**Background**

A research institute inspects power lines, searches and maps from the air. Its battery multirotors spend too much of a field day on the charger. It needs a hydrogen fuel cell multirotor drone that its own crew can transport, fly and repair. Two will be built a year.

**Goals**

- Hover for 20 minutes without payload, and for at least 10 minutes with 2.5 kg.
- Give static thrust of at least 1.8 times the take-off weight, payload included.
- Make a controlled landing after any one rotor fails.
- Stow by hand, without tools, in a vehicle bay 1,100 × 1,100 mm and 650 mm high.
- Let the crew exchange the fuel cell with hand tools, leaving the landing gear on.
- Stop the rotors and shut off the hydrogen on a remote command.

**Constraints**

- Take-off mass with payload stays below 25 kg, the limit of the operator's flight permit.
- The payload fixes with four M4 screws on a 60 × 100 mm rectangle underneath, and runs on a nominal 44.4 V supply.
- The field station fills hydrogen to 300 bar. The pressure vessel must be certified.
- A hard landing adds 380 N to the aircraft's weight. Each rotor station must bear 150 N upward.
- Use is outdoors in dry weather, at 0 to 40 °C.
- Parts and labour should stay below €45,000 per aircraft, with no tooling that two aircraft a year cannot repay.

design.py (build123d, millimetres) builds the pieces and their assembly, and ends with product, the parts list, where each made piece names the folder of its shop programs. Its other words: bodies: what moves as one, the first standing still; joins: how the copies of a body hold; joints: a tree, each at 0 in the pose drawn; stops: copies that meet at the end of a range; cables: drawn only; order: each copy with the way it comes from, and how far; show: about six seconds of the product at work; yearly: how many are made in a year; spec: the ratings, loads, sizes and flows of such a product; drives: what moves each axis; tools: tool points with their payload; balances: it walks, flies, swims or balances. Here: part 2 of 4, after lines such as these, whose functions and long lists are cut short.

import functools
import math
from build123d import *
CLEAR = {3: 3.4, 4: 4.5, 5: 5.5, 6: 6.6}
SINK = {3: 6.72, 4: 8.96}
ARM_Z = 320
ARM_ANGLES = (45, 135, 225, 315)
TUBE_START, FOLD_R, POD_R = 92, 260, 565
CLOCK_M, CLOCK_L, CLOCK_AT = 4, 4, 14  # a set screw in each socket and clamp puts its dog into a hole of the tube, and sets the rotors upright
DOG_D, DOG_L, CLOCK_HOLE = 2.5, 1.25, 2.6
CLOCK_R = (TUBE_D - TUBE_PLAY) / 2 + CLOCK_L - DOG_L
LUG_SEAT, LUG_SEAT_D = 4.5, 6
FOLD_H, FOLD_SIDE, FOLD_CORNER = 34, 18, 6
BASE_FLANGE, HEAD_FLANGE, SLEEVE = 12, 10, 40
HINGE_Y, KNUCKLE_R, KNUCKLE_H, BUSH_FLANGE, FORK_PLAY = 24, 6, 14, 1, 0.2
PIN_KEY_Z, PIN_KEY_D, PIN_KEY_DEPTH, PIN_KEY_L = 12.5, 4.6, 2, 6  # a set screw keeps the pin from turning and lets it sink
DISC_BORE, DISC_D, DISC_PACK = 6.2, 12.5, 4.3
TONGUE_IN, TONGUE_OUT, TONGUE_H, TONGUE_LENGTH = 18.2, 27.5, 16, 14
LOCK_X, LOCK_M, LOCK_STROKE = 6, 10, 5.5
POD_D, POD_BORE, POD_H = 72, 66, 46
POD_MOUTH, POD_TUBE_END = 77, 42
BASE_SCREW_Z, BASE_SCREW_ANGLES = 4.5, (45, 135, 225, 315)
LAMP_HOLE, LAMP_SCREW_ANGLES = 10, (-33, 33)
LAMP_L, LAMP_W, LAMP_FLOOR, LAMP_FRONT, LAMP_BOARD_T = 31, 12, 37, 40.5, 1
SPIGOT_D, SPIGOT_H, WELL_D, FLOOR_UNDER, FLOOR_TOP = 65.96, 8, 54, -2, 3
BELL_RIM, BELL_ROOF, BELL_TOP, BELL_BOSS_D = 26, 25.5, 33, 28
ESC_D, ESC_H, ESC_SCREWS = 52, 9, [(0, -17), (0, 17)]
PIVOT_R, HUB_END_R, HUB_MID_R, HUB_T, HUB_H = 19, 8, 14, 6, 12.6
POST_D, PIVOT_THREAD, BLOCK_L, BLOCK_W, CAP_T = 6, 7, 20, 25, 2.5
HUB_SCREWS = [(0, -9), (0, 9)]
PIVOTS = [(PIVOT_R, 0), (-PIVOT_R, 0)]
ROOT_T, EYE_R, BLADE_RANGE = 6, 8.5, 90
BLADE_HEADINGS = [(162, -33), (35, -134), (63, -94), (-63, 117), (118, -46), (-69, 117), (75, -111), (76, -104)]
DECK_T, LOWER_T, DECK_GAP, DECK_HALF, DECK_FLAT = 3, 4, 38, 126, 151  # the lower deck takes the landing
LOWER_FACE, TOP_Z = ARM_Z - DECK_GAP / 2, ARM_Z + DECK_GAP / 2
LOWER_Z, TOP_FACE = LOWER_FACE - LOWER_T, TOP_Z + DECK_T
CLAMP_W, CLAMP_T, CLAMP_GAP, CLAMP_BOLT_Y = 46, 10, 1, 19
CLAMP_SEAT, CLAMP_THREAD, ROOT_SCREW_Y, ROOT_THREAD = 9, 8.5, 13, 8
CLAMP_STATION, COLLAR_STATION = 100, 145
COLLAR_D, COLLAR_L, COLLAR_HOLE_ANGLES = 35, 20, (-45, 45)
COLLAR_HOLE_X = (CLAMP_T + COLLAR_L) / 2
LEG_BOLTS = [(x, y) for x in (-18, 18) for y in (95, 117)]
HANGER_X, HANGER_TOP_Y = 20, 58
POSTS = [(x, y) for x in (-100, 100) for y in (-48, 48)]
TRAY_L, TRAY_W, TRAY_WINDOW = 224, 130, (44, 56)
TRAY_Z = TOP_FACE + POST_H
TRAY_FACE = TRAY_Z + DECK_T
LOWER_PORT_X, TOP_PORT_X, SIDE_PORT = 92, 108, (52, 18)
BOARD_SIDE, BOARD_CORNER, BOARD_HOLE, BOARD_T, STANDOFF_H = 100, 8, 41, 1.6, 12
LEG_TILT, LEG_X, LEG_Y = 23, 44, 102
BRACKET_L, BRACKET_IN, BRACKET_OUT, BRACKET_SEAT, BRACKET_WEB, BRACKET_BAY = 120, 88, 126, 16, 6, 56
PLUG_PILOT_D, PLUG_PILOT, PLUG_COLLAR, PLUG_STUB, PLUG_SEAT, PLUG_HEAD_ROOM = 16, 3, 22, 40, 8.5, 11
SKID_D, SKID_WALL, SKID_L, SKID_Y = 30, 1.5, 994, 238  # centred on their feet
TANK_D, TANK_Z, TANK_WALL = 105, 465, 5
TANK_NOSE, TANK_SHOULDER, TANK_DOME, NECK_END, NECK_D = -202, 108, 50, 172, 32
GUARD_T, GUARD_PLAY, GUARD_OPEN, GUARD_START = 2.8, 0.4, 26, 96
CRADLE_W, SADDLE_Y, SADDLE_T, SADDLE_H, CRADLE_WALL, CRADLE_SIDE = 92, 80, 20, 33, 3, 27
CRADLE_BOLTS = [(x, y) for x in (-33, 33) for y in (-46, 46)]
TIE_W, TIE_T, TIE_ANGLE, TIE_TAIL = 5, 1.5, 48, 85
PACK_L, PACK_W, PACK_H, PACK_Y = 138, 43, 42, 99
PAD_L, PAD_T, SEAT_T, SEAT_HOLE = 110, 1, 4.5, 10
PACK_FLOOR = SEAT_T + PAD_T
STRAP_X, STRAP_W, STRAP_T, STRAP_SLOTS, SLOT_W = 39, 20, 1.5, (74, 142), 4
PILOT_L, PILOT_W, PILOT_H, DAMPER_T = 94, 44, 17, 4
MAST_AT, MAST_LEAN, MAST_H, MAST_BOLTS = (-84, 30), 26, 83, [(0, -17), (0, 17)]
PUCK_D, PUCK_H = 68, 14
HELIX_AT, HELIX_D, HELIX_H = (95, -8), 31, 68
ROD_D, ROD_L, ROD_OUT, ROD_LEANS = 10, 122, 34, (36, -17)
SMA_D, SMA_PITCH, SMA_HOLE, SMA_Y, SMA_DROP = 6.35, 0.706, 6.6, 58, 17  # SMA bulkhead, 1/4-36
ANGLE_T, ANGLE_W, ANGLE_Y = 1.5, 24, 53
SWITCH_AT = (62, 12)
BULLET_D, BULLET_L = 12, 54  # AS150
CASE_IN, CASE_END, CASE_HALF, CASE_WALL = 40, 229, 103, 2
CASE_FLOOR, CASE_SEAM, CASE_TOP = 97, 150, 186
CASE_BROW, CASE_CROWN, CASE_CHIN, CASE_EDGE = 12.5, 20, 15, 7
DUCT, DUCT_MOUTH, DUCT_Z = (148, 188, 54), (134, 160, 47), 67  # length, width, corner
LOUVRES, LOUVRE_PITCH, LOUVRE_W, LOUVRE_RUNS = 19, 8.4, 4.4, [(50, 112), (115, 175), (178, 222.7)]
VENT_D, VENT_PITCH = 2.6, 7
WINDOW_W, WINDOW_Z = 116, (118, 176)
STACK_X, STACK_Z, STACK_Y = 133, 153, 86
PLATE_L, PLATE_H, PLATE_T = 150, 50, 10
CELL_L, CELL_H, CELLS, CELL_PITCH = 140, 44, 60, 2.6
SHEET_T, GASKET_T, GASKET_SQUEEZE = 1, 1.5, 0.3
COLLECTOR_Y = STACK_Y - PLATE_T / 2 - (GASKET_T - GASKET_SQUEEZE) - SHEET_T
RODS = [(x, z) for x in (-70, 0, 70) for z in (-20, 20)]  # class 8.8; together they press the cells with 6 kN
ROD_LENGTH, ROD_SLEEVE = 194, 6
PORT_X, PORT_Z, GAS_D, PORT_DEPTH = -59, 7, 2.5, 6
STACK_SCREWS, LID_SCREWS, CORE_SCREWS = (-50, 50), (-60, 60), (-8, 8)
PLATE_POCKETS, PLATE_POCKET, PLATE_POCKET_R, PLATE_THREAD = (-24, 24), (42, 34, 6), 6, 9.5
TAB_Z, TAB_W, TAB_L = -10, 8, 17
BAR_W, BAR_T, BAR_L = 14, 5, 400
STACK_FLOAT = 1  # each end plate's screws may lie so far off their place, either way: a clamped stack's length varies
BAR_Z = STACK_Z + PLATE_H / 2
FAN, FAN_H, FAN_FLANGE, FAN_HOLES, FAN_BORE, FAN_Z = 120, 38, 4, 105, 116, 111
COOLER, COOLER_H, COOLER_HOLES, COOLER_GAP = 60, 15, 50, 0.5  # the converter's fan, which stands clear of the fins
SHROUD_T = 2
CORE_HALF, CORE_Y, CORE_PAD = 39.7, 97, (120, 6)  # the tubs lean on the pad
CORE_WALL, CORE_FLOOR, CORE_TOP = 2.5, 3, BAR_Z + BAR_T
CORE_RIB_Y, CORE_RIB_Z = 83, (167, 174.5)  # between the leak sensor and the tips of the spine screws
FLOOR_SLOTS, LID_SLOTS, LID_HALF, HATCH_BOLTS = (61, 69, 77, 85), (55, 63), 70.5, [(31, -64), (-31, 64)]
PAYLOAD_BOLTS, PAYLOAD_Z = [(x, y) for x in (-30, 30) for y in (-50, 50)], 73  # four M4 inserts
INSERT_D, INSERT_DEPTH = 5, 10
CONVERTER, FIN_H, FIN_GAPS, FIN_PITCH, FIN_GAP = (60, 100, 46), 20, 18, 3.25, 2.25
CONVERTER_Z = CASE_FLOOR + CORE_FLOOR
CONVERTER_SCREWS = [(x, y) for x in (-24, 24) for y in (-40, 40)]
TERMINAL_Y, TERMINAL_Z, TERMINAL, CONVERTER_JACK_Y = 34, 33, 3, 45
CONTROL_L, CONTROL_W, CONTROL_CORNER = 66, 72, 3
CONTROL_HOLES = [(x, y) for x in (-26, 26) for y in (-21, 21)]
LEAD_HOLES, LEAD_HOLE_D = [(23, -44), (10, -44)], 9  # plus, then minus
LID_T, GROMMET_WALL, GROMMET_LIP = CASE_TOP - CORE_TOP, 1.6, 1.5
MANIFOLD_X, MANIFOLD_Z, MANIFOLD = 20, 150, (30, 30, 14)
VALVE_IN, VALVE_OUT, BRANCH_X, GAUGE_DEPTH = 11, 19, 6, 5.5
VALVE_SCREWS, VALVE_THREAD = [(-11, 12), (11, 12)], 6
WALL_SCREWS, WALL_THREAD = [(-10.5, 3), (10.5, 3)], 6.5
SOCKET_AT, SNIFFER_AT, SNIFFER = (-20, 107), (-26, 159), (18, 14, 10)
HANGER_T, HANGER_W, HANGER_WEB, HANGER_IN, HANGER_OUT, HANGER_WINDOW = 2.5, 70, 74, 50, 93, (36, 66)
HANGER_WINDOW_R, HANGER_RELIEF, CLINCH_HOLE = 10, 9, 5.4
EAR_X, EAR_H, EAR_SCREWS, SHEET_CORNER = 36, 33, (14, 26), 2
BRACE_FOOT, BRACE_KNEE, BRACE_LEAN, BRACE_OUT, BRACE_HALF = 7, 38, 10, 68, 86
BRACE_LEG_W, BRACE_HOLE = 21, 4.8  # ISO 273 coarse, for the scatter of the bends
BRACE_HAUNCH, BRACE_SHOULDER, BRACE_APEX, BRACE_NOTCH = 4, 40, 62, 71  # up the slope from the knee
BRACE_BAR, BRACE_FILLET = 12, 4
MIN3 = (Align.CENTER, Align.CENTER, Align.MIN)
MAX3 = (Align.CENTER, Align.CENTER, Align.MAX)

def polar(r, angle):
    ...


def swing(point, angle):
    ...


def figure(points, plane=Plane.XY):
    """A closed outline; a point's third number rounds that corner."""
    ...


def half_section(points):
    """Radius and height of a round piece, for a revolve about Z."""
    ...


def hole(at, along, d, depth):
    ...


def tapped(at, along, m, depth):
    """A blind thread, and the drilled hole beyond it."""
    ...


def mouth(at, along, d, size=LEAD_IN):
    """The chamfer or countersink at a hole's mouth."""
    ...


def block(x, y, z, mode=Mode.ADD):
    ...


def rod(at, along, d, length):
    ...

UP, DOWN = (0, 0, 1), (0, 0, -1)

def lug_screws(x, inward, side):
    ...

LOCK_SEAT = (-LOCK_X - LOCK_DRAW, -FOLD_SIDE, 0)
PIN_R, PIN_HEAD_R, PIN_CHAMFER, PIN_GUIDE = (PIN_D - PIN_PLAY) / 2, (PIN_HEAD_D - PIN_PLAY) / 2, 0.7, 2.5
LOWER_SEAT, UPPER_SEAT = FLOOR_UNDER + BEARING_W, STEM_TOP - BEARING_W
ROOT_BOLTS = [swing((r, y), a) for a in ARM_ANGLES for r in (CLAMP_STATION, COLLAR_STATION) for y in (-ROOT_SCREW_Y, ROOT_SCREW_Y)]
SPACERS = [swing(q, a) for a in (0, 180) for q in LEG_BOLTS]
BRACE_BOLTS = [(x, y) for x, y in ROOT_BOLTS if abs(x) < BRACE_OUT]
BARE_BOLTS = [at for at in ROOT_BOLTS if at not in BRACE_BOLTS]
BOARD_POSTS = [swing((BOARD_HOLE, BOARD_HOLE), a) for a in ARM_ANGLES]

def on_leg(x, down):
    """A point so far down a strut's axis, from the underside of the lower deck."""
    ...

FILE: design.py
def tie_loop(grow):
    """Round the cylinder and under the saddle."""
    r, high, corner = TANK_D / 2 + grow, TANK_Z - TRAY_FACE, (CRADLE_W / 2 - 2, 2)
    lean = math.degrees(math.atan2(corner[1] - high, corner[0]) + math.acos((TANK_D / 2 - 2) / math.hypot(corner[0], high - corner[1])))
    (tx, ty), (cx, cy) = polar(r, lean), polar(2 + grow, lean)
    side = [(corner[0], -grow), (corner[0] + cx, corner[1] + cy), (tx, high + ty)]
    with BuildSketch() as sketch:
        with Locations((0, high)):
            Circle(r)
        with Locations(corner, (-corner[0], corner[1])):
            Circle(2 + grow)
        add(figure(side + [(-x, y) for x, y in reversed(side)]))
    return Plane.XZ * sketch.sketch


def make_cable_tie():
    x, z = polar(TANK_D / 2 + 3.5, TIE_ANGLE)
    with BuildPart() as p:
        extrude(tie_loop(TIE_T), TIE_W / 2, both=True)
        with Locations(Pos(x, 0, z + TANK_Z - TRAY_FACE) * Rot(0, 90 - TIE_ANGLE, 0)):
            Box(9, 9, 6)
            Box(TIE_T, TIE_W, TIE_TAIL, align=MIN3)
        extrude(tie_loop(0), TIE_W, both=True, mode=Mode.SUBTRACT)
    return p.part


# ---------------------------------------------------------------- batteries and avionics

def make_box(length, width, height, edge):
    """A bought unit in a plain case, standing on z = 0."""
    with BuildPart() as p:
        Box(length, width, height, align=MIN3)
        fillet(p.edges(), edge)
    return p.part


SEAT_HOLES = [(x, y - PACK_Y) for x, y in LEG_BOLTS + ROOT_BOLTS if abs(x) < PACK_L / 2 + 4 and abs(y - PACK_Y) < PACK_W / 2 + 4]


def make_battery_seat():
    """Stands higher than the screw heads on the top deck, and leaves them open to a driver."""
    with BuildPart() as p:
        with BuildSketch():
            RectangleRounded(PACK_L + 2, PACK_W, 4)
            with Locations((-STRAP_X, 0), (0, 0), (STRAP_X, 0)):
                RectangleRounded(20, PACK_W - 14, 4, mode=Mode.SUBTRACT)
        extrude(amount=SEAT_T)
        for x, y in SEAT_HOLES:
            hole((x, y, 0), UP, SEAT_HOLE, SEAT_T)
    return p.part


def make_grommet(length, width, panel):
    """For a hole or slot of this size in a panel that lies on z = 0."""
    with BuildPart() as p:
        for grow, z, high, mode in ((GROMMET_LIP, -GROMMET_LIP, GROMMET_LIP, Mode.ADD), (0, 0, panel, Mode.ADD), (GROMMET_LIP, panel, GROMMET_LIP, Mode.ADD),
                                    (-GROMMET_WALL, -GROMMET_LIP, panel + 2 * GROMMET_LIP, Mode.SUBTRACT)):
            with BuildSketch(Plane.XY.offset(z)):
                SlotOverall(length + 2 * grow, width + 2 * grow) if length > width else Circle(width / 2 + grow)
            extrude(amount=high, mode=mode)
    return p.part


def make_battery_pad():
    with BuildPart() as p:
        with BuildSketch():
            RectangleRounded(PAD_L, PACK_W - 2, 4)
            with Locations(*SEAT_HOLES):
                Circle(SEAT_HOLE / 2, mode=Mode.SUBTRACT)
        extrude(amount=PAD_T)
    return p.part


def make_battery_strap():
    """Over the pack, through both slots and under the top deck."""
    near, far = STRAP_SLOTS[0] + SLOT_W / 2, STRAP_SLOTS[1] - SLOT_W / 2
    top = PACK_FLOOR + PACK_H
    inside = figure([(near, -DECK_T), (far, -DECK_T), (far, 0), (PACK_Y + PACK_W / 2 - 0.6, top), (near, top)], Plane.YZ)
    with BuildPart() as p:
        extrude(Face(inside.outer_wire().offset_2d(STRAP_T)), STRAP_W / 2, both=True)
        extrude(inside, STRAP_W, both=True, mode=Mode.SUBTRACT)
    return p.part


def make_damper():
    with BuildPart() as p:
        with BuildSketch():
            RectangleRounded(PILOT_L - 8, PILOT_W - 4, 4)
        extrude(amount=DAMPER_T)
    return p.part


def make_flight_controller():
    with BuildPart() as p:
        Box(PILOT_L, PILOT_W, PILOT_H, align=MIN3)
        Box(38, 38, PILOT_H + 16, align=MIN3)
        fillet(p.edges().filter_by(Axis.Z), 3)
    return p.part


def make_mast():
    with BuildPart() as p:
        with BuildSketch():
            SlotCenterToCenter(2 * MAST_BOLTS[1][1], 20, rotation=90)
        extrude(amount=4)
        with BuildSketch(Plane.XY.offset(4)):
            Circle(9.5)
        with BuildSketch(Plane.XY.offset(MAST_H - 3)):
            with Locations((-MAST_LEAN, 0)):
                Circle(9)
        loft()
        rod((-MAST_LEAN, 0, MAST_H - 3), UP, 32, 3)
        with BuildSketch():
            Circle(6)
        with BuildSketch(Plane.XY.offset(MAST_H)):
            with Locations((-MAST_LEAN, 0)):
                Circle(6)
        loft(mode=Mode.SUBTRACT)
        for x, y in MAST_BOLTS:
            hole((x, y, 0), UP, CLEAR[3], 4)
    return p.part


def make_puck():
    with BuildPart() as p:
        r = PUCK_D / 2
        revolve(half_section([(0, 0), (r - 6, 0), (r, 5, 2), (r, PUCK_H - 2, 3), (r - 14, PUCK_H), (0, PUCK_H)]), Axis.Z)
        for side in (-1, 1):
            rod((-3, side * (r - 8), PUCK_H - 3), UP, 7, 3)  # status lamp
    return p.part


def make_helix():
    with BuildPart() as p:
        r = HELIX_D / 2
        revolve(half_section([(0, -DECK_T - 6), (SMA_D / 2, -DECK_T - 6), (SMA_D / 2, 0), (r, 0), (r - 0.5, HELIX_H, 2), (0, HELIX_H)]), Axis.Z)
    return p.part


def make_rod_antenna():
    """On its SMA bulkhead; Z runs out from the bracket, and the rod stands along +Y."""
    with BuildPart() as p:
        with Locations((0, 0, ROD_OUT)):
            with Locations(Plane.XZ):
                Cone(ROD_D / 2 - 1, ROD_D / 2 + 0.5, ROD_L, align=MAX3)
            fillet(p.edges().sort_by(Axis.Y)[-1], 2)
            Sphere(ROD_D / 2 + 1)
        rod((0, 0, 0), UP, ROD_D, ROD_OUT)
        rod((0, 0, 0), DOWN, SMA_D, ANGLE_T + 5)
    return p.part


ANGLE_X, ANGLE_TAIL, ANGLE_DOWN = TRAY_L / 2 + ANGLE_T, POSTS[-1][0] - 8, SMA_DROP + 9


def make_antenna_bracket():
    t = ANGLE_T
    section = [(ANGLE_TAIL, 0), (ANGLE_X, 0, t), (ANGLE_X, -ANGLE_DOWN), (ANGLE_X + t, -ANGLE_DOWN), (ANGLE_X + t, t, 2 * t), (ANGLE_TAIL, t)]
    with BuildPart() as p:
        extrude(figure(section, Plane.XZ.offset(-ANGLE_Y)), ANGLE_W / 2, both=True)
        hole((*POSTS[-1], 0), UP, CLEAR[4], t)
        hole((ANGLE_X, SMA_Y, -SMA_DROP), (1, 0, 0), SMA_HOLE, t)
    return p.part


def make_plug(width, height, length):
    """A mated pair of keyed power plugs, along Z."""
    with BuildPart() as p:
        key = height * 0.3
        section = [(-width / 2, -height / 2), (width / 2 - key, -height / 2), (width / 2, key - height / 2), (width / 2, height / 2 - key), (width / 2 - key, height / 2), (-width / 2, height / 2)]
        extrude(figure(section), length / 2, both=True)
        chamfer(p.edges().group_by(Axis.Z)[0] + p.edges().group_by(Axis.Z)[-1], 1)
    return p.part


def make_bullet_plug():
    """One pole: a mated pair of 7 mm bullets in their sleeves, along Z."""
    r, end = BULLET_D / 2, BULLET_L / 2
    half = [(r - 0.4, 0), (r, 0.6), (r, end - 12), (r - 2, end), (0, end)]
    with BuildPart() as p:
        revolve(half_section(half + [(x, -z) for x, z in half[:0:-1]]), Axis.Z)
    return p.part


def make_data_plug():
    """A D-sub plug in its hood, mated with its socket; the leads leave along -Y."""
    with BuildPart() as p:
        extrude(figure([(-19, 18), (-19, -2, 2), (-13, -18, 2), (13, -18, 2), (19, -2, 2), (19, 18)]), 16)
        chamfer(p.edges().group_by(Axis.Z)[-1], 1.5)
        block((-21, 21), (8, 10), (0, 17))
    return p.part


def make_wrap(d, bundle, width, tail=0):
    """A hook-and-loop strap round a tube or lead, and the bundle beside it along +Y, where its tail hangs."""
    reach = (d + bundle) / 2 - 1
    lean = math.degrees(math.asin((d - bundle) / 2 / reach))
    with BuildPart() as p:
        for grow, mode in ((STRAP_T, Mode.ADD), (0, Mode.SUBTRACT)):
            (ax, ay), (bx, by) = polar(d / 2 + grow, lean), polar(bundle / 2 + grow, lean)
            with BuildSketch():
                Circle(d / 2 + grow)
                with Locations((0, reach)):
                    Circle(bundle / 2 + grow)
                add(figure([(ax, ay), (bx, reach + by), (-bx, reach + by), (-ax, ay)]))
                if tail and grow:
                    with Locations((0, reach + (bundle + tail) / 2)):
                        Rectangle(STRAP_T, tail)
            extrude(amount=width / 2, both=True, mode=mode)
    return p.part


# ---------------------------------------------------------------- fuel cell

@functools.cache
def case_body(wall):
    """One half of the case, or the room in it."""
    x0, x1, z0, z1 = CASE_IN + wall, CASE_END - wall, CASE_FLOOR + wall, CASE_TOP - wall
    chin, brow = CASE_CHIN - 0.6 * wall, CASE_BROW - 0.6 * wall
    side = [(x0, z0), (x1 - chin, z0, 12 - wall), (x1, z0 + chin, 12 - wall), (x1, z1 - brow, CASE_CROWN - wall), (x1 - brow, z1, CASE_CROWN - wall), (x0, z1)]
    with BuildPart() as p:
        extrude(figure(side, Plane.XZ), CASE_HALF - wall, both=True)
        fillet([e for e in p.edges() if abs(e.center().Y) > CASE_HALF - wall - 0.1 and e.center().X > x0 + 0.1], CASE_EDGE - wall)
        for (length, width, corner), z in ((DUCT_MOUTH, DUCT_Z + wall), (DUCT, z0 + 0.5)):
            with BuildSketch(Plane.XY.offset(z)):
                with Locations((STACK_X, 0)):
                    RectangleRounded(length - 2 * wall, width - 2 * wall, corner - wall)
        loft()
    return p.part


def vents(rows):
    """Staggered rows of small holes through both side walls: height, first and last x."""
    spots = [(first + VENT_PITCH * (i + k % 2 / 2), z) for k, (z, first, last) in enumerate(rows) for i in range(int((last - first) / VENT_PITCH))]
    with BuildSketch(Plane.XZ) as sketch:
        with Locations(*spots):
            Circle(VENT_D / 2)
    return sketch.sketch


def side_window(x):
    with BuildSketch(Plane.YZ.offset(x)) as sketch:
        with Locations((0, sum(WINDOW_Z) / 2)):
            RectangleRounded(WINDOW_W, WINDOW_Z[1] - WINDOW_Z[0], 8)
    return sketch.sketch


STACK_BOLTS = [(STACK_X + x, y) for x in STACK_SCREWS for y in (-STACK_Y, STACK_Y)]
LID_BOLTS = [(STACK_X + x, y) for x in LID_SCREWS for y in (-STACK_Y, STACK_Y)]
SHROUD_Z = STACK_Z - PLATE_H / 2 - SHROUD_T


def floating(at, z, d, length, mode=Mode.SUBTRACT):
    """A slot, or the boss round it, in which an end plate's screw finds its place."""
    with BuildSketch(Plane.XY.offset(z)) as sketch:
        with Locations(at):
            SlotCenterToCenter(2 * STACK_FLOAT, d, rotation=90)
    extrude(sketch.sketch, length, mode=mode)


def finger_guard(at, z, outer, inner):
    """Ring slots between two crossed bars."""
    with BuildSketch(Plane.XY.offset(z)) as sketch:
        with Locations(at):
            for r in range(outer, inner, -8):
                Circle(r)
                Circle(r - 6, mode=Mode.SUBTRACT)
            Rectangle(3 * outer, 3, rotation=45, mode=Mode.SUBTRACT)
            Rectangle(3 * outer, 3, rotation=-45, mode=Mode.SUBTRACT)
    extrude(sketch.sketch, CASE_WALL, mode=Mode.SUBTRACT)


def make_stack_tub():
    with BuildPart() as p:
        add(case_body(0))
        add(case_body(CASE_WALL), mode=Mode.SUBTRACT)
        split(bisect_by=Plane.XY.offset(CASE_SEAM - 0.3), keep=Keep.BOTTOM)
        extrude(vents([(109, 52, 212), (114, 52, 212)]), CASE_HALF, both=True, mode=Mode.SUBTRACT)
        extrude(side_window(CASE_IN), CASE_WALL + 1, both=True, mode=Mode.SUBTRACT)
        # Lips that guide the lid
        for side in (-1, 1):
            inner = CASE_HALF - CASE_WALL
            lip = [(inner + 0.5, CASE_SEAM - 7), (inner + 0.5, CASE_SEAM - 1), (inner - 0.3, CASE_SEAM - 1), (inner - 0.3, CASE_SEAM + 2), (inner - 1, CASE_SEAM + 3), (inner - 2, CASE_SEAM + 3), (inner - 2, CASE_SEAM - 4)]
            extrude(figure([(side * y, z) for y, z in lip], Plane.YZ.offset(STACK_X)), 50, both=True)
        # A collar under the fan keeps its air from turning back into the case
        collar = FAN_Z - FAN_H - 0.4 - DUCT_Z
        rod((STACK_X, 0, DUCT_Z + 1), UP, FAN + 1, collar - 1)
        hole((STACK_X, 0, DUCT_Z + CASE_WALL), UP, FAN_BORE + 1, collar)
        finger_guard((STACK_X, 0), DUCT_Z, FAN_BORE // 2, 22)
        for at in STACK_BOLTS:
            floating(at, CASE_FLOOR + 1, 12, SHROUD_Z - CASE_FLOOR - 1, Mode.ADD)
            floating(at, SHROUD_Z, CLEAR[4], -4)
            floating(at, SHROUD_Z - 4, 8.5, -40)
    return p.part


def make_stack_lid():
    with BuildPart() as p:
        add(case_body(0))
        add(case_body(CASE_WALL), mode=Mode.SUBTRACT)
        split(bisect_by=Plane.XY.offset(CASE_SEAM))
        with BuildSketch(Plane.XY.offset(CASE_TOP)):
            for first, last in LOUVRE_RUNS:
                with Locations(((first + last) / 2, 0)):
                    with GridLocations(0, LOUVRE_PITCH, 1, LOUVRES):
                        Rectangle(last - first, LOUVRE_W)
        extrude(amount=-12, mode=Mode.SUBTRACT)
        extrude(vents([(174, 52, 212), (169, 52, 212), (164, 52, 219), (159, 59, 212)]), CASE_HALF, both=True, mode=Mode.SUBTRACT)
        extrude(side_window(CASE_IN), CASE_WALL + 1, both=True, mode=Mode.SUBTRACT)
        for y in (-STACK_Y, STACK_Y):
            block((CASE_IN, CASE_IN + CASE_WALL), (y - BAR_W / 2 - 0.5, y + BAR_W / 2 + 0.5), (CASE_SEAM, BAR_Z + BAR_T + 0.3), Mode.SUBTRACT)
        for x, y in LID_BOLTS:
            rod((x, y, BAR_Z + BAR_T), UP, 10, LID_T - 1)
            hole((x, y, CASE_TOP), DOWN, CLEAR[3], LID_T)
            mouth((x, y, CASE_TOP), DOWN, CLEAR[3], (SINK[3] - CLEAR[3]) / 2)
    return p.part


FAN_BOLTS, COOLER_BOLTS = ([(x * pitch / 2, y * pitch / 2) for x in (-1, 1) for y in (-1, 1)] for pitch in (FAN_HOLES, COOLER_HOLES))


def make_fan_shroud():
    rise = SHROUD_Z - FAN_Z
    with BuildPart() as p:
        with BuildSketch():
            RectangleRounded(FAN, FAN, 7)
        extrude(amount=3)
        with BuildSketch(Plane.XY.offset(rise)):
            RectangleRounded(PLATE_L, 2 * STACK_Y + PLATE_T + 2, 4)
        extrude(amount=SHROUD_T)
        for grow, mode in ((2.5, Mode.ADD), (0, Mode.SUBTRACT)):
            with BuildSketch(Plane.XY.offset(3)):
                RectangleRounded(FAN_BORE - 2 + 2 * grow, FAN_BORE - 2 + 2 * grow, 54 + grow)
            with BuildSketch(Plane.XY.offset(rise)):
                RectangleRounded(CELL_L - 6 + 2 * grow, 2 * COLLECTOR_Y - 6 + 2 * grow, 24 + grow)
            loft(mode=mode)
        with BuildSketch(Plane.XY.offset(rise)):
            RectangleRounded(CELL_L - 6, 2 * COLLECTOR_Y - 6, 24)
        extrude(amount=SHROUD_T, mode=Mode.SUBTRACT)
        with BuildSketch():
            RectangleRounded(FAN_BORE - 2, FAN_BORE - 2, 54)
        extrude(amount=3, mode=Mode.SUBTRACT)
        for x, y in FAN_BOLTS:
            rod((x, y, 0), UP, 9, rise)
            hole((x, y, 0), UP, 2.7, rise - 1)
        for x, y in STACK_BOLTS:
            floating((x - STACK_X, y), rise, CLEAR[4], SHROUD_T)
    return p.part


def make_fan_frame(side, high, bolts, bolt_hole):
    """A standard square fan with a flange on each face; the inlet is at z = 0."""
    across, along = side / FAN, high / FAN_H
    with BuildPart() as p:
        for z in (-FAN_FLANGE, -high):
            with BuildSketch(Plane.XY.offset(z)):
                RectangleRounded(side, side, 7 * across)
            extrude(amount=FAN_FLANGE)
        Cylinder(side / 2 - 0.2, high, align=MAX3)
        hole((0, 0, 0), DOWN, side - 4, high)
        for x, y in bolts:
            rod((x, y, 0), DOWN, 8, high)
            hole((x, y, 0), DOWN, bolt_hole, high)
        with BuildSketch(Plane.XY.offset(-high)):
            Circle(26 * across)
            Rectangle(side - 2, 4 * across, rotation=45)
            Rectangle(side - 2, 4 * across, rotation=-45)
        extrude(amount=4 * along)
        rod((0, 0, -high), UP, 44 * across, 26 * along)  # wound stator
        hole((0, 0, -10 * along), DOWN, 4 * across + 0.06, 22 * along)
    return p.part


def make_fan_impeller(side, high):
    across, along = side / FAN, high / FAN_H
    with BuildPart() as p:
        with Locations((0, 0, -17 * along)):
            with PolarLocations(40 * across, 7):
                Box(36 * across, 34 * across, 1.6 * across, rotation=(38, 0, 0))
        Cylinder(side / 2 - 2 - 1.5 * across, high, align=MAX3, mode=Mode.INTERSECT)
        rod((0, 0, -3 * along), DOWN, 54 * across, 29 * along)
        hole((0, 0, 0.05 - 12 * along), DOWN, 45.5 * across, high)
        rod((0, 0, -10 * along), DOWN, 4 * across, 20 * along)
    return p.part


def make_end_plate():
    """Z runs out from the cells; X along the plate, Y across it."""
    with BuildPart() as p:
        with BuildSketch():
            RectangleRounded(PLATE_L, PLATE_H, 2)
            with Locations(*RODS):
                Circle(CLEAR[4] / 2, mode=Mode.SUBTRACT)
        extrude(amount=PLATE_T)
        with BuildSketch(Plane.XY.offset(PLATE_T)):
            with Locations(*[(x, 0) for x in PLATE_POCKETS]):
                RectangleRounded(*PLATE_POCKET[:2], PLATE_POCKET_R)
        extrude(amount=-PLATE_POCKET[2], mode=Mode.SUBTRACT)
        for x in STACK_SCREWS:
            for side in (-1, 1):
                tapped((x, side * PLATE_H / 2, PLATE_T / 2), (0, -side, 0), 4, PLATE_THREAD)
        tapped((-PLATE_L / 2, PORT_Z, PLATE_T / 2), (1, 0, 0), 5, PORT_DEPTH)
        hole((-PLATE_L / 2, PORT_Z, PLATE_T / 2), (1, 0, 0), GAS_D, PLATE_L / 2 + PORT_X + 2)
        hole((PORT_X, PORT_Z, 0), UP, GAS_D, PLATE_T / 2 + 1)
    return p.part


def cell_sheet(thickness, tab):
    with BuildPart() as p:
        with BuildSketch():
            Rectangle(CELL_L, CELL_H)
            if tab:
                with Locations((-CELL_L / 2, TAB_Z)):
                    SlotOverall(2 * TAB_L, TAB_W)
            with Locations((PORT_X, PORT_Z)):
                Circle(2, mode=Mode.SUBTRACT)
            with Locations(*RODS):
                Circle(ROD_SLEEVE / 2 + 0.05, mode=Mode.SUBTRACT)
        extrude(amount=thickness)
    return p.part


def make_collector():
    return cell_sheet(SHEET_T, tab=True)


def make_stack_gasket():
    return cell_sheet(GASKET_T, tab=False)


def make_cell_pack():
    """Bipolar plates, membranes and seals, sold as a tested pack. Air passes down between the plates."""
    with BuildPart() as p:
        Box(CELL_L, 2 * COLLECTOR_Y, CELL_H)
        for x, z in RODS:
            hole((x, -STACK_Y, z), (0, 1, 0), ROD_SLEEVE + 0.1, 2 * STACK_Y)
        with Locations((5, 0, 0)):
            with GridLocations(0, CELL_PITCH, 1, CELLS - 1):
                Box(CELL_L - 24, 1.2, CELL_H, mode=Mode.SUBTRACT)
        for side in (-1, 1):
            hole((PORT_X, side * COLLECTOR_Y, -side * PORT_Z), (0, -side, 0), 4, 2 * COLLECTOR_Y - 3)
        hole((PORT_X, 0, -PORT_Z), UP, 2, 2 * PORT_Z)
    return p.part


BAR_SINKS = [side * (STACK_X + x) for side in (-1, 1) for x in STACK_SCREWS]
BAR_THREADS = [(side * HANGER_X, 4) for side in (-1, 1)] + [(side * (STACK_X + x), 3) for side in (-1, 1) for x in LID_SCREWS]

def make_spine_bar():
    """Carries both stacks from the hanger, metal on metal; the centre housing hangs under it."""
    with BuildPart() as p:
        with BuildSketch():
            RectangleRounded(BAR_L, BAR_W, 3)
        extrude(amount=BAR_T)
        for x in CORE_SCREWS:
            hole((x, 0, BAR_T), DOWN, CLEAR[4], BAR_T)
        for x in BAR_SINKS:
            floating((x, 0), 0, CLEAR[4], BAR_T)
            with BuildSketch(Plane.XY.offset(BAR_T)):
                with Locations((x, 0)):
                    SlotCenterToCenter(2 * STACK_FLOAT, SINK[4], rotation=90)
            extrude(amount=(CLEAR[4] - SINK[4]) / 2, taper=45, mode=Mode.SUBTRACT)
        for x, m in BAR_THREADS:
            hole((x, 0, BAR_T), DOWN, m, BAR_T)
    return p.part


CORE_BOLTS = [swing((x, STACK_Y), a) for a in (0, 180) for x in CORE_SCREWS]
SPINE_BOLTS = [swing((x, STACK_Y), a) for a in (0, 180) for x in (-HANGER_X, HANGER_X)]


COOLER_Z = CONVERTER_Z - COOLER_GAP
WELL_Z = COOLER_Z - COOLER_H - CASE_WALL


def make_centre_housing():
    with BuildPart() as p:
        block((-CORE_HALF, CORE_HALF), (-CORE_Y, CORE_Y), (CASE_FLOOR, CORE_TOP))
        fillet(p.edges().filter_by(Axis.X).group_by(Axis.Z)[0], 4)
        block((-CASE_IN, CASE_IN), (-CORE_PAD[0] / 2, CORE_PAD[0] / 2), (CASE_FLOOR, CASE_FLOOR + CORE_PAD[1]))
        block((CORE_WALL - CORE_HALF, CORE_HALF - CORE_WALL), (CORE_WALL - CORE_Y, CORE_Y - CORE_WALL), (CONVERTER_Z, CORE_TOP), Mode.SUBTRACT)
        extrude(side_window(0), CORE_HALF, both=True, mode=Mode.SUBTRACT)
        # Air for the converter comes in, and water runs out, through the floor
        with BuildSketch(Plane.XY.offset(CASE_FLOOR)):
            with Locations(*[(0, side * y) for side in (-1, 1) for y in FLOOR_SLOTS]):
                SlotOverall(56, LOUVRE_W)
        extrude(amount=CORE_FLOOR, mode=Mode.SUBTRACT)
        # The well of the converter's fan, which blows out downward
        for grow, z, mode in ((CASE_WALL, WELL_Z, Mode.ADD), (0, WELL_Z + CASE_WALL, Mode.SUBTRACT)):
            with BuildSketch(Plane.XY.offset(z)):
                RectangleRounded(COOLER + 1 + 2 * grow, COOLER + 1 + 2 * grow, 3 + grow)
            extrude(amount=CONVERTER_Z - z, mode=mode)
        finger_guard((0, 0), WELL_Z, COOLER // 2 - 2, 12)
        for x, y in COOLER_BOLTS:
            hole((x, y, WELL_Z), UP, CLEAR[4], CASE_WALL)
        # The payload's posts leave room for that air
        for x, y in PAYLOAD_BOLTS:
            rod((x, y, PAYLOAD_Z), UP, 12, CASE_FLOOR - PAYLOAD_Z)
            hole((x, y, PAYLOAD_Z), UP, INSERT_D, INSERT_DEPTH)
        for side in (-1, 1):
            block((-CASE_IN, CASE_IN), (side * (STACK_Y - BAR_W / 2 - 0.3), side * (STACK_Y + BAR_W / 2 + 0.3)), (BAR_Z, CORE_TOP), Mode.SUBTRACT)
            block((CORE_SCREWS[0] - 6, CORE_SCREWS[1] + 6), (side * (STACK_Y - 6), side * (CORE_Y - 1)), (BAR_Z - 14, BAR_Z))
            # A rib ties the inserts' block to both side walls, which keep the payload from swaying
            block((1 - CORE_HALF, CORE_HALF - 1), (side * CORE_RIB_Y, side * (CORE_Y - 1)), CORE_RIB_Z)
        for x, y in CORE_BOLTS:
            hole((x, y, BAR_Z), DOWN, INSERT_D, INSERT_DEPTH)
        for x, y in HATCH_BOLTS:
            block((x - math.copysign(6, x), math.copysign(CORE_HALF - 1, x)), (y - 6, y + 6), (CORE_TOP - 13, CORE_TOP))
            hole((x, y, CORE_TOP), DOWN, INSERT_D, INSERT_DEPTH)
        for x, y in CONVERTER_SCREWS:
            hole((x, y, CASE_FLOOR), UP, CLEAR[4], CORE_FLOOR)
        for side in (-1, 1):
            hole((side * MANIFOLD_X, side * CORE_Y, MANIFOLD_Z), (0, -side, 0), 13, CORE_WALL)
            for x, z in WALL_SCREWS:
                hole((side * MANIFOLD_X + x, side * CORE_Y, MANIFOLD_Z + z), (0, -side, 0), CLEAR[3], CORE_WALL)
        hole((SOCKET_AT[0], -CORE_Y, SOCKET_AT[1]), (0, 1, 0), 6.4, CORE_WALL)
    return p.part


def make_centre_lid():
    """Lies between the hangers; it lifts, and slides out under a brace along its two leads, with the fuel cell in place. It is closed above the control board."""
    with BuildPart() as p:
        with BuildSketch(Plane.XY.offset(CORE_TOP)):
            RectangleRounded(2 * CORE_HALF, 2 * LID_HALF, 2)
            for places, d in ((HATCH_BOLTS, CLEAR[4]), (LEAD_HOLES, LEAD_HOLE_D)):
                with Locations(*places):
                    Circle(d / 2, mode=Mode.SUBTRACT)
            with Locations(*[(0, side * y) for side in (-1, 1) for y in LID_SLOTS]):
                SlotOverall(44, LOUVRE_W, mode=Mode.SUBTRACT)
        extrude(amount=LID_T)
    return p.part


HANGER_H = LOWER_Z - CORE_TOP
EAR_IN, EAR_NOTCH = HANGER_OUT - BAR_W, EAR_X - 2 * HANGER_T
EAR_HOLES = [(y, z) for y in (-STACK_Y, STACK_Y) for z in EAR_SCREWS]
BRACE_TOP_X = EAR_X + (HANGER_H - BRACE_KNEE) * math.tan(math.radians(BRACE_LEAN))
BRACE_PLANE = Plane((EAR_X, 0, BRACE_KNEE), x_dir=(0, 1, 0), z_dir=Vector(1, 0, 0).rotate(Axis.Y, BRACE_LEAN))


def make_hanger():
    t, web, top = HANGER_T, HANGER_WEB, HANGER_H
    section = [(HANGER_OUT, 0), (HANGER_OUT, t), (web, t, t), (web, top, 2 * t), (HANGER_IN, top), (HANGER_IN, top - t), (web - t, top - t, t), (web - t, 0, 2 * t)]
    with BuildPart() as p:
        extrude(figure(section, Plane.YZ), HANGER_W / 2, both=True)
        with BuildSketch(Plane.XZ):
            with Locations((0, top / 2)):
                RectangleRounded(*HANGER_WINDOW, HANGER_WINDOW_R)
        extrude(amount=-HANGER_OUT, mode=Mode.SUBTRACT)
        # An ear is bent up from each end of the foot, beside a relief
        ear = [(0, 0), (EAR_X, 0, 2 * t), (EAR_X, EAR_H), (EAR_X - t, EAR_H), (EAR_X - t, t, t), (0, t)]
        for side in (-1, 1):
            block((side * EAR_NOTCH, side * EAR_X), (EAR_IN - t, HANGER_OUT), (0, t), Mode.SUBTRACT)
            hole((side * EAR_NOTCH, EAR_IN - t / 2, 0), UP, t, t)
            extrude(figure([(side * x, *rest) for x, *rest in ear], Plane.XZ.offset(-HANGER_OUT)), BAR_W)
            for z in EAR_SCREWS:
                hole((side * EAR_X, STACK_Y, z), (-side, 0, 0), CLINCH_HOLE, t)
        fillet(p.edges().filter_by(Axis.X).filter_by_position(Axis.Z, EAR_H - 0.1, EAR_H + 0.1).filter_by_position(Axis.Y, web + t, HANGER_OUT + t), SHEET_CORNER)
        for x in (-HANGER_X, HANGER_X):
            hole((x, STACK_Y, 0), UP, CLEAR[4], t)
            hole((x, HANGER_TOP_Y, top), DOWN, CLINCH_HOLE, t)
        hole((*BOARD_POSTS[0], top), DOWN, HANGER_RELIEF, t)
        for x in CORE_SCREWS:
            hole((x, STACK_Y, 0), UP, HANGER_RELIEF, t)
    return p.part


def brace_face(low, high):
    """Two posts, two diagonals and a chord; Y runs up the slope from the knee."""
    inner, post = HANGER_OUT - BRACE_LEG_W, BRACE_HALF - BRACE_BAR
    slope = (BRACE_APEX - BRACE_HAUNCH) / inner
    rise = BRACE_BAR * math.hypot(1, slope)
    half = [(inner, BRACE_HAUNCH, BRACE_FILLET), (inner, low, SHEET_CORNER), (HANGER_OUT, low, SHEET_CORNER), (HANGER_OUT, BRACE_HAUNCH), (BRACE_HALF, BRACE_SHOULDER), (BRACE_HALF, high, SHEET_CORNER)]
    half += [(HANGER_RELIEF / 2, up, SHEET_CORNER) for up in (high, BRACE_NOTCH)]  # a notch through the flange and its bend clears a screw of the distribution board
    window = [(post, BRACE_APEX + rise - post * slope), (post, BRACE_APEX), (rise / slope, BRACE_APEX)]
    with BuildSketch() as sketch:
        add(figure([(0, BRACE_APEX, BRACE_FILLET), *half, *[(-y, *rest) for y, *rest in reversed(half)]]))
        for side in (-1, 1):
            add(figure([(side * y, up, BRACE_FILLET) for y, up in window]), mode=Mode.SUBTRACT)
    return sketch.sketch


def make_sway_brace():
    t, top = HANGER_T, HANGER_H
    knee, eave = (t * math.tan(math.radians(angle / 2)) for angle in (BRACE_LEAN, 90 - BRACE_LEAN))
    section = [(EAR_X, BRACE_FOOT), (EAR_X, BRACE_KNEE, 2 * t), (BRACE_TOP_X, top, 2 * t), (BRACE_OUT, top),
               (BRACE_OUT, top - t), (BRACE_TOP_X + eave, top - t, t), (EAR_X + t, BRACE_KNEE - knee, t), (EAR_X + t, BRACE_FOOT)]
    with BuildPart() as p:
        extrude(figure(section, Plane.XZ), HANGER_OUT, both=True)
        extrude(BRACE_PLANE * brace_face(-top, top), BRACE_OUT, both=True, mode=Mode.INTERSECT)
        fillet(p.edges().filter_by(Axis.X).group_by(Axis.Z)[0] + p.edges().filter_by(Axis.Z).group_by(Axis.X)[-1], SHEET_CORNER)
        for y, z in EAR_HOLES:
            hole((EAR_X, y, z), (1, 0, 0), BRACE_HOLE, t)
        for x, y in BRACE_BOLTS:
            if x > 0:
                hole((x, y, top), DOWN, CLEAR[3], t)
    return p.part


def make_manifold():
    """Y runs in from the wall. Gas goes from the front port down to the valve's seat, and from there to both branches and the gauge port."""
    w, deep, h = MANIFOLD
    with BuildPart() as p:
        block((-w / 2, w / 2), (0, deep), (-h / 2, h / 2))
        tapped((0, 0, 0), (0, 1, 0), 5, PORT_DEPTH)
        hole((0, 0, 0), (0, 1, 0), GAS_D, VALVE_IN + 2)
        hole((0, VALVE_IN, -h / 2), UP, GAS_D, h / 2 + 1)
        for x in (-BRANCH_X, BRANCH_X):
            tapped((x, deep, 0), (0, -1, 0), 5, PORT_DEPTH)
            hole((x, deep, 0), (0, -1, 0), GAS_D, deep - VALVE_OUT + 2)
            hole((x, VALVE_OUT, -h / 2), UP, GAS_D, h / 2 + 1)
        tapped((w / 2, VALVE_OUT, 0), (-1, 0, 0), 5, GAUGE_DEPTH)
        hole((w / 2, VALVE_OUT, 0), (-1, 0, 0), GAS_D, w / 2 - BRANCH_X)
        for x, y in VALVE_SCREWS:
            tapped((x, y, -h / 2), UP, 3, VALVE_THREAD)
        for x, z in WALL_SCREWS:
            tapped((x, 0, z), (0, 1, 0), 3, WALL_THREAD)
    return p.part


VALVE_H = 7


def make_valve():
    """Solenoid valve with a sealed face, in the manifold's coordinates."""
    w, _, h = MANIFOLD
    with BuildPart() as p:
        block((-w / 2, w / 2), (5, 25), (-h / 2 - VALVE_H, -h / 2))
        rod((0, 15, -h / 2 - VALVE_H), DOWN, 15, 19)
        for x, y in VALVE_SCREWS:
            hole((x, y, -h / 2), DOWN, CLEAR[3], VALVE_H)
        for x, y in [(0, VALVE_IN), (-BRANCH_X, VALVE_OUT), (BRANCH_X, VALVE_OUT)]:
            hole((x, y, -h / 2), DOWN, GAS_D, 5)
        block((-BRANCH_X - 1, BRANCH_X + 1), (VALVE_OUT - 1, VALVE_OUT + 1), (-h / 2 - 5, -h / 2 - 3), Mode.SUBTRACT)
        block((-1, 1), (VALVE_IN, VALVE_OUT), (-h / 2 - 5, -h / 2 - 3), Mode.SUBTRACT)
    return p.part


def make_fitting(across, length, elbow=0, neck=0, shut=False):
    """Gas fitting with an M5 stud; an elbow's branch runs along +X, and the hexagon stands on the neck."""
    with BuildPart() as p:
        with BuildSketch(Plane.XY.offset(neck)):
            RegularPolygon(across / 2, 6, major_radius=False)
        extrude(amount=4)
        rod((0, 0, 0), UP, across - 0.4, length)
        rod((0, 0, 0), DOWN, 5, 4)
        if elbow:
            rod((0, 0, length - 5), (1, 0, 0), across - 1, elbow)
            hole((0, 0, length - 5), (1, 0, 0), GAS_D - 0.2, elbow)
        if not shut:
            hole((0, 0, -4), UP, GAS_D, length + (1 if elbow else 4))
    return p.part


def make_converter():
    """Its fins point down and run along Y; the floor closes them into ducts, from both ends to the fan."""
    w, length, h = CONVERTER
    with BuildPart() as p:
        Box(w, length, h, align=MIN3)
        with GridLocations(FIN_PITCH, 0, FIN_GAPS, 1):
            Box(FIN_GAP, length, FIN_H, align=MIN3, mode=Mode.SUBTRACT)
        for x, y in CONVERTER_SCREWS:
            rod((x, y, 0), UP, 8, FIN_H)
            hole((x, y, 0), UP, 4, 9)
        for x, y in CONTROL_HOLES:
            hole((x, y, h), DOWN, 3, 7)
        # Terminals of both stacks and of the output, and the sockets of the 12 V supply and the control lead
        with Locations((0, -TERMINAL_Y, TERMINAL_Z), (0, TERMINAL_Y, TERMINAL_Z)):
            Box(w + 2 * TERMINAL, 10, 10)
        for x, y in LEAD_HOLES:
            rod((x, y, h), UP, 9, TERMINAL)
        with Locations((0, -CONVERTER_JACK_Y, h), (0, CONVERTER_JACK_Y, h)):
            Box(10, 6, TERMINAL, align=MIN3)
    return p.part


def make_control_board():
    with BuildPart() as p:
        with BuildSketch():
            RectangleRounded(CONTROL_L, CONTROL_W, CONTROL_CORNER)
            with Locations(*CONTROL_HOLES):
                Circle(1.6, mode=Mode.SUBTRACT)
        extrude(amount=BOARD_T)
    return p.part


def make_panel_socket():
    with BuildPart() as p:
        rod((0, 0, 0), UP, 11, 12)
        rod((0, 0, 0), DOWN, 6, CORE_WALL + 5)
    return p.part


# ---------------------------------------------------------------- standard parts

HEADS = {"ISO4762": {3: (5.5, 3), 4: (7, 4), 6: (10, 6)}, "ISO7380": {3: (5.7, 1.65), 4: (7.6, 2.2), 5: (9.5, 2.75)}, "TAPPING": {3.5: (6.6, 2.9), 4.2: (8, 3.5)}}
NUTS = {"ISO10511 M3": (3, 5.5, 2.4, 4), "ISO10511 M4": (4, 7, 3.2, 5), "ISO10511 M6": (6, 10, 5.2, 7), "ISO4032 M3": (3, 5.5, 2.4, 2.4), "ISO4035 M6x0.75": (6, 10, 3, 3), "1/4-36": (SMA_D, 9, 2.4, 2.4)}


@functools.cache
def make_screw(name):
    standard, size = name.split()
    m, length = map(float, size.lstrip("M").split("x"))
    if standard == "ISO10642":
        d, high = SINK[m], 0
        head = [(d / 2, 0), (m / 2, (m - d) / 2)]
    elif standard == "ISO4026":
        high, head = 0, [(m / 2, 0)]
    else:
        d, high = HEADS[standard][m]
        head = [(d / 2 - 0.3, high), (d / 2, high - 0.3)] if standard == "ISO4762" else [(d * 0.25, high), (d * 0.42, high * 0.6), (d / 2, high * 0.15)]
        head += [(d / 2, 0), (m / 2, 0)]
    with BuildPart() as p:
        revolve(half_section([(0, high), *head, (m / 2, -length), (0, -length)]), Axis.Z)
        with BuildSketch(Plane.XY.offset(high)):
            RegularPolygon(m * 0.38, 6)
        extrude(amount=-m * 0.4, mode=Mode.SUBTRACT)
    return p.part


@functools.cache
def make_nut(name):
    m, across, high, total = NUTS[name]
    with BuildPart() as p:
        with BuildSketch():
            RegularPolygon(across / 2, 6, major_radius=False)
        extrude(amount=high)
        Cylinder(across / 2 - 0.2, total, align=MIN3)
        hole((0, 0, 0), UP, m, total)
    return p.part


def make_clocking_screw():
    with BuildPart() as p:
        rod((0, 0, 0), DOWN, CLOCK_M, CLOCK_L - DOG_L)
        rod((0, 0, 0), DOWN, DOG_D, CLOCK_L)
        with BuildSketch():
            RegularPolygon(1, 6, major_radius=False)
        extrude(amount=-1.5, mode=Mode.SUBTRACT)
    return p.part


def make_pin(d, length, way=UP):
    with BuildPart() as p:
        rod((0, 0, 0), way, d, length)
        chamfer(p.edges().filter_by(GeomType.CIRCLE), 0.5)
    return p.part


def make_standoff():
    with BuildPart() as p:
        with BuildSketch():
            RegularPolygon(2.75, 6, major_radius=False)
        extrude(amount=STANDOFF_H)
        rod((0, 0, 0), DOWN, 3, 6)
        hole((0, 0, STANDOFF_H), DOWN, 3, 8)
    return p.part


def make_insert():
    with BuildPart() as p:
        rod((0, 0, 0), DOWN, INSERT_D, 8)
        hole((0, 0, 0), DOWN, 4, 8)
    return p.part


def make_clinch_nut():
    with BuildPart() as p:
        rod((0, 0, 0), UP, 7.9, 2)
        rod((0, 0, 0), DOWN, 5.4, 0.9)
        hole((0, 0, -1), UP, 4, 4)
    return p.part


# ---------------------------------------------------------------- where each copy stands

def facing(at, along):
    return Location(Plane(at, z_dir=along))


def each(frames, *places):
    return [frame * place for frame in frames for place in places]


def spots(points, z, turn=Location()):
    return [Pos(x, y, z) * turn for x, y in points]


HERE, OVER, ALONG_X, HALF_TURN = Location(), Rot(180, 0, 0), Rot(0, 90, 0), Rot(0, 0, 180)
SIDES = [HERE, HALF_TURN]
ARMS = [Pos(0, 0, ARM_Z) * Rot(0, 0, a) for a in ARM_ANGLES]
FOLDS, PODS = each(ARMS, Pos(FOLD_R, 0, 0)), each(ARMS, Pos(POD_R, 0, 0))
MOTORS = each(PODS, Pos(0, 0, POD_H / 2), OVER * Pos(0, 0, POD_H / 2))
SENSES = (-1, 1, 1, -1, -1, 1, 1, -1)  # 1: anticlockwise, seen from above
BLADE_LAG = [((a - b) % 360 - 180) / 2 for a, b in BLADE_HEADINGS]
ROTORS = [Pos(MOTORS[i].position) * Rot(0, 0, BLADE_HEADINGS[i][0] - BLADE_LAG[i]) * (OVER if i % 2 else HERE) for i in range(8)]
HUBS = each(ROTORS, Pos(0, 0, BELL_TOP))
BLADES = [[Pos((HUBS[i] * Pos(x, y, HUB_T + ROOT_T / 2)).position) * Rot(0, 0, h) for (x, y), h in zip(PIVOTS, BLADE_HEADINGS[i])] for i in range(8)]
LEGS = each(SIDES, Pos(0, 0, LOWER_Z))
SEATS = each(LEGS, *[Pos(on_leg(x, BRACKET_SEAT)) * Rot(LEG_TILT, 0, 0) for x in (-LEG_X, LEG_X)])
SKIDS = each(SIDES, Pos(-SKID_L / 2, SKID_Y, SKID_D / 2) * ALONG_X)
LAMPS = each(PODS, Location(Plane.YZ.offset(LAMP_FLOOR)))
BOARD = Pos(0, 0, LOWER_FACE + STANDOFF_H) * Rot(0, 0, ARM_ANGLES[0])
TANK = Pos(0, 0, TANK_Z) * Rot(-90, 0, 0)
REGULATOR = TANK * Pos(0, 0, NECK_END)
MAST = Pos(*MAST_AT, TRAY_FACE)
JACKS = each(SIDES, Pos(ANGLE_X + ANGLE_T, SMA_Y, TRAY_FACE - SMA_DROP) * Location(Plane.YZ))
HANGERS = each(SIDES, Pos(0, 0, CORE_TOP))
EAR_NUTS = [facing((side * (EAR_X - HANGER_T), STACK_Y, z), (-side, 0, 0)) for side in (-1, 1) for z in EAR_SCREWS]
STACKS = each(SIDES, Pos(STACK_X, 0, STACK_Z))
STACK_ENDS = each(STACKS, Rot(90, 0, 0), Rot(-90, 0, 0))
PLATES = each(STACK_ENDS, Pos(0, 0, STACK_Y - PLATE_T / 2))
FANS = each(SIDES, Pos(STACK_X, 0, FAN_Z))
MANIFOLDS = each(SIDES, Pos(-MANIFOLD_X, CORE_WALL - CORE_Y, MANIFOLD_Z))
SLEEVED = 2 * STACK_Y - PLATE_T - 1
CONTROL_Z = CONVERTER_Z + CONVERTER[2] + STANDOFF_H
SOCKET = facing((SOCKET_AT[0], -CORE_Y, SOCKET_AT[1]), (0, -1, 0))
ALONG_Y = Rot(-90, 0, 0)
XT60, BALANCE, BULLET = (16, 8, 24), (18, 5, 9), (BULLET_D, BULLET_D, BULLET_L)
FEED_PLUGS = each([Pos(175, -92, 310) * Rot(0, 0, -45) * Rot(53, 0, 0)], HERE, Pos(-BULLET_D - 1, 0, 0))  # plus, then minus
BATTERY_PLUGS, LINK_PLUG = [Pos(149, 8, 357), Pos(148, -37, 362) * Rot(0, 0, -34) * Rot(46, 0, 0)], Pos(117, -5, 366) * ALONG_Y
CHARGE_PLUGS = [Pos(147, -90, 356) * Rot(0, 0, -35) * ALONG_Y, Pos(138, -84, 332) * Rot(0, 0, -5) * Rot(20, 0, 0) * ALONG_Y]
PAYLOAD_PLUG = Pos(-146, -72, 350) * Rot(0, 0, 50) * ALONG_Y
BALANCE_PLUGS = [Pos(116, -80, 360) * Rot(0, 0, -50) * Rot(-35, 0, 0) * ALONG_Y, Pos(135, 110, 398) * Rot(0, 0, -60) * Rot(20, 0, 0) * ALONG_Y]
DATA_PLUG = Pos(14, -BRACKET_OUT, LOWER_Z - 8) * Rot(90, 0, 0)
BUNDLE_D, WRAP_DOWN = 14, 60
STRUT_WRAP = SEATS[2] * Pos(0, 0, -WRAP_DOWN)
LEAD_WRAP = Pos(178, -52, 252) * Rot(0, 50, 0)
ARM_WRAP = ARMS[3] * Pos(188, 0, 0) * Rot(-130, 0, 0) * ALONG_X
MONITOR, MONITOR_SIZE = Pos(156, 6, 258) * Rot(0, 0, 25), (28, 10, 50)
LOCK_AXIS = Pos(-LOCK_X, -TONGUE_OUT, 0) * Rot(90, 0, 0)
HINGES = each(FOLDS, Pos(0, HINGE_Y, 0))
ROOT_CLAMPS, ROOT_COLLARS = (each(ARMS, Pos(r, 0, 0) * OVER, Pos(r, 0, 0)) for r in (CLAMP_STATION, COLLAR_STATION))
# Clocking screws of each tube: distance from the centre, and angle from the underside
INNER_CLOCKS = [(CLAMP_STATION, 180), *[(COLLAR_STATION + COLLAR_HOLE_X, 180 + a) for a in COLLAR_HOLE_ANGLES], (FOLD_R - BASE_FLANGE - CLOCK_AT, 0)]
OUTER_CLOCKS = [(FOLD_R + HEAD_FLANGE + CLOCK_AT, 0), (POD_R - POD_TUBE_END - CLOCK_AT, 0)]
GAUGE_PORTS = each(MANIFOLDS, Pos(MANIFOLD[0] / 2, VALVE_OUT, 0) * ALONG_X)
LEAK_SENSOR = Pos(SNIFFER_AT[0], CORE_Y - CORE_WALL, SNIFFER_AT[1]) * Rot(90, 0, 0)

PLACES = {
    "Lower deck": [Pos(0, 0, LOWER_Z)],
    "Top deck": [Pos(0, 0, TOP_Z)],
    "Port grommet": each(SIDES, Pos(TOP_PORT_X, 0, TOP_Z) * Rot(0, 0, 90)),
    "Lower port grommet": each(SIDES, Pos(LOWER_PORT_X, 0, LOWER_Z) * Rot(0, 0, 90)),
    "Tray": [Pos(0, 0, TRAY_Z)],
    "Root clamp": ROOT_CLAMPS,
    "Root collar": ROOT_COLLARS,
    "Root screw, thread lock": each(ARMS, *[Pos(r, 0, 0) * half * Pos(0, CLAMP_BOLT_Y, CLAMP_SEAT) for r in (CLAMP_STATION, COLLAR_STATION) for half in (OVER, HERE)]),
    "Root bolt, thread lock": spots(BARE_BOLTS, LOWER_Z, OVER) + spots(ROOT_BOLTS, TOP_FACE),
    "Clocking screw, thread lock": each(ARMS, *[Pos(r, 0, 0) * Rot(180 + a, 0, 0) * Pos(0, 0, CLOCK_R) for r, a in INNER_CLOCKS + OUTER_CLOCKS]),
    "Deck spacer": spots(SPACERS, LOWER_FACE),
    "Spacer screw, thread lock": spots(SPACERS, TOP_FACE),
    "Tray post": spots(POSTS, TOP_FACE),
    "Post screw, thread lock": spots(POSTS, TOP_Z, OVER) + [Pos(x, y, TRAY_FACE + ANGLE_T * (x * y > 0)) for x, y in POSTS],
    "Distribution board": [BOARD],
    "Standoff": spots(BOARD_POSTS, BOARD.position.Z, OVER) + spots(CONTROL_HOLES, CONTROL_Z - STANDOFF_H),
    "Standoff nut, thread lock": spots(BOARD_POSTS, BOARD.position.Z + BOARD_T),
    "Board screw, thread lock": spots(BOARD_POSTS, LOWER_Z, OVER) + spots(CONTROL_HOLES, CONTROL_Z + BOARD_T),
    "Inner arm tube": each(ARMS, Pos(TUBE_START, 0, 0) * ALONG_X),
    "Fold base": FOLDS,
    "Fold head": FOLDS,
    "Hinge pin": HINGES,
    "Hinge bush": each(HINGES, Pos(0, 0, -KNUCKLE_H / 2), Pos(0, 0, KNUCKLE_H / 2) * OVER),
    "Pin screw, thread lock": each(HINGES, Pos(PIN_KEY_DEPTH - PIN_HEAD_R - PIN_KEY_L - 0.5, 0, PIN_KEY_Z) * Rot(0, -90, 0)),
    "Disc spring pack": each(HINGES, Pos(0, 0, -FOLD_H / 2) * OVER),
    "Hinge nut": each(HINGES, Pos(0, 0, -FOLD_H / 2 - DISC_PACK) * OVER),
    "Lock body": each(FOLDS, LOCK_AXIS),
    "Lock pin": each(FOLDS, LOCK_AXIS),
    "Lock seat": each(FOLDS, Pos(LOCK_SEAT) * Rot(90, 0, 0)),
    "Outer arm tube": each(FOLDS, Pos(HEAD_FLANGE, 0, 0) * ALONG_X),
    "Pod housing": PODS,
    "Clamp screw, thread lock": each(FOLDS, *spots(lug_screws(-BASE_FLANGE - SLEEVE, 1, 1) + lug_screws(HEAD_FLANGE + SLEEVE, -1, 1) + lug_screws(POD_R - FOLD_R - POD_MOUTH, 1, -1), LUG_SEAT)),
    "Lamp bezel": PODS,
    "Lamp board": LAMPS,
    "Lamp lens": each(LAMPS, Pos(0, 0, LAMP_BOARD_T)),
    "Lamp screw, thread lock": each(PODS, *[Rot(0, 0, a) * Pos(POD_D / 2 + 2, 0, 0) * ALONG_X for a in LAMP_SCREW_ANGLES]),
    "Motor base": MOTORS,
    "Motor screw, thread lock": each(MOTORS, *[Rot(0, 0, a) * Pos(POD_D / 2, 0, -BASE_SCREW_Z) * ALONG_X for a in BASE_SCREW_ANGLES]),
    "Stator": MOTORS,
    "Speed controller": each(MOTORS, Pos(0, 0, FLOOR_UNDER)),
    "Controller screw, thread lock": each(MOTORS, *spots(ESC_SCREWS, FLOOR_UNDER - ESC_H, OVER)),
    "Bearing outer ring": each(MOTORS, Pos(0, 0, LOWER_SEAT) * OVER, Pos(0, 0, UPPER_SEAT)),
    "Bearing inner ring": each(MOTORS, Pos(0, 0, LOWER_SEAT) * OVER, Pos(0, 0, UPPER_SEAT)),
    "Bearing spacer": each(ROTORS, Pos(0, 0, LOWER_SEAT)),
    "Motor bell": ROTORS,
    "Magnet ring": ROTORS,
    "Motor shaft": ROTORS,
    "Shaft screw, thread lock": each(ROTORS, Pos(0, 0, FLOOR_UNDER) * OVER),
    "Propeller hub": HUBS,
    "Propeller blade CW": [b for i in range(8) if SENSES[i] < 0 for b in BLADES[i]],
    "Propeller blade CCW": [b for i in range(8) if SENSES[i] > 0 for b in BLADES[i]],
    "Wave washer": each(HUBS, *spots(PIVOTS, HUB_T + ROOT_T)),
    "Hub cap": each(HUBS, Pos(0, 0, HUB_H)),
    "Pivot screw, thread lock": each(HUBS, *spots(PIVOTS, HUB_H + CAP_T)),
    "Hub screw, thread lock": each(HUBS, *spots(HUB_SCREWS, HUB_H + CAP_T)),
    "Leg bracket": LEGS,
    "Bracket screw, thread lock": spots(SPACERS, LOWER_Z - BRACKET_WEB, OVER),
    "Strut plug": SEATS,
    "Plug screw, thread lock": each(SEATS, Pos(0, 0, BRACKET_SEAT - PLUG_SEAT)),
    "Strut": each(SEATS, Pos(0, 0, -PLUG_COLLAR) * OVER),
    "Foot": LEGS,
    "Skid": SKIDS,
    "Skid cap": each(SKIDS, HERE, Pos(0, 0, SKID_L) * OVER),
    "Cradle": [Pos(0, 0, TRAY_FACE)],
    "Saddle liner": spots([(0, -SADDLE_Y), (0, SADDLE_Y)], TRAY_FACE),
    "Cradle screw": spots(CRADLE_BOLTS, TRAY_FACE + CRADLE_WALL),
    "Cradle nut": spots(CRADLE_BOLTS, TRAY_Z, OVER),
    "Hydrogen cylinder": [TANK],
    "Neck guard": [TANK * Pos(0, 0, -GUARD_PLAY)],
    "Regulator": [REGULATOR],
    "Cable tie": spots([(0, -SADDLE_Y), (0, SADDLE_Y)], TRAY_FACE),
    "Battery seat": each(SIDES, Pos(0, PACK_Y, TOP_FACE)),
    "Battery pad": each(SIDES, Pos(0, PACK_Y, TOP_FACE + SEAT_T)),
    "Battery": each(SIDES, Pos(0, PACK_Y, TOP_FACE + PACK_FLOOR)),
    "Battery strap": each(SIDES, *spots([(-STRAP_X, 0), (STRAP_X, 0)], TOP_FACE)),
    "Damper": [Pos(0, 0, TOP_FACE)],
    "Flight controller": [Pos(0, 0, TOP_FACE + DAMPER_T)],
    "Telemetry radio": [Pos(76, 0, TOP_FACE)],
    "Radio receiver": [Pos(-76, 0, TOP_FACE)],
    "Arming switch": [Pos(*SWITCH_AT, TRAY_FACE)],
    "Mast": [MAST],
    "Mast screw": each([MAST], *spots(MAST_BOLTS, 4)),
    "Mast nut": each([MAST], *spots(MAST_BOLTS, -DECK_T, OVER)),
    "Satellite receiver": [MAST * Pos(-MAST_LEAN, 0, MAST_H)],
    "Helical antenna": [Pos(*HELIX_AT, TRAY_FACE)],
    "Antenna bracket": each(SIDES, Pos(0, 0, TRAY_FACE)),
    "Rod antenna": [jack * Rot(0, 0, lean) for jack, lean in zip(JACKS, ROD_LEANS)],
    "Antenna nut": each(JACKS, Pos(0, 0, -ANGLE_T) * OVER) + [Pos(*HELIX_AT, TRAY_Z) * OVER],
    "Power plug": [FEED_PLUGS[0], BATTERY_PLUGS[0]],
    "Return plug": [FEED_PLUGS[1], BATTERY_PLUGS[1], LINK_PLUG],
    "Charge plug": CHARGE_PLUGS,
    "Payload plug": [PAYLOAD_PLUG],

    "Balance plug": BALANCE_PLUGS,
    "Data plug": [DATA_PLUG],
    "Strut wrap": [STRUT_WRAP],
    "Lead wrap": [LEAD_WRAP],
    "Arm wrap": [ARM_WRAP],
    "Power monitor": [MONITOR],
    "Hanger": HANGERS,
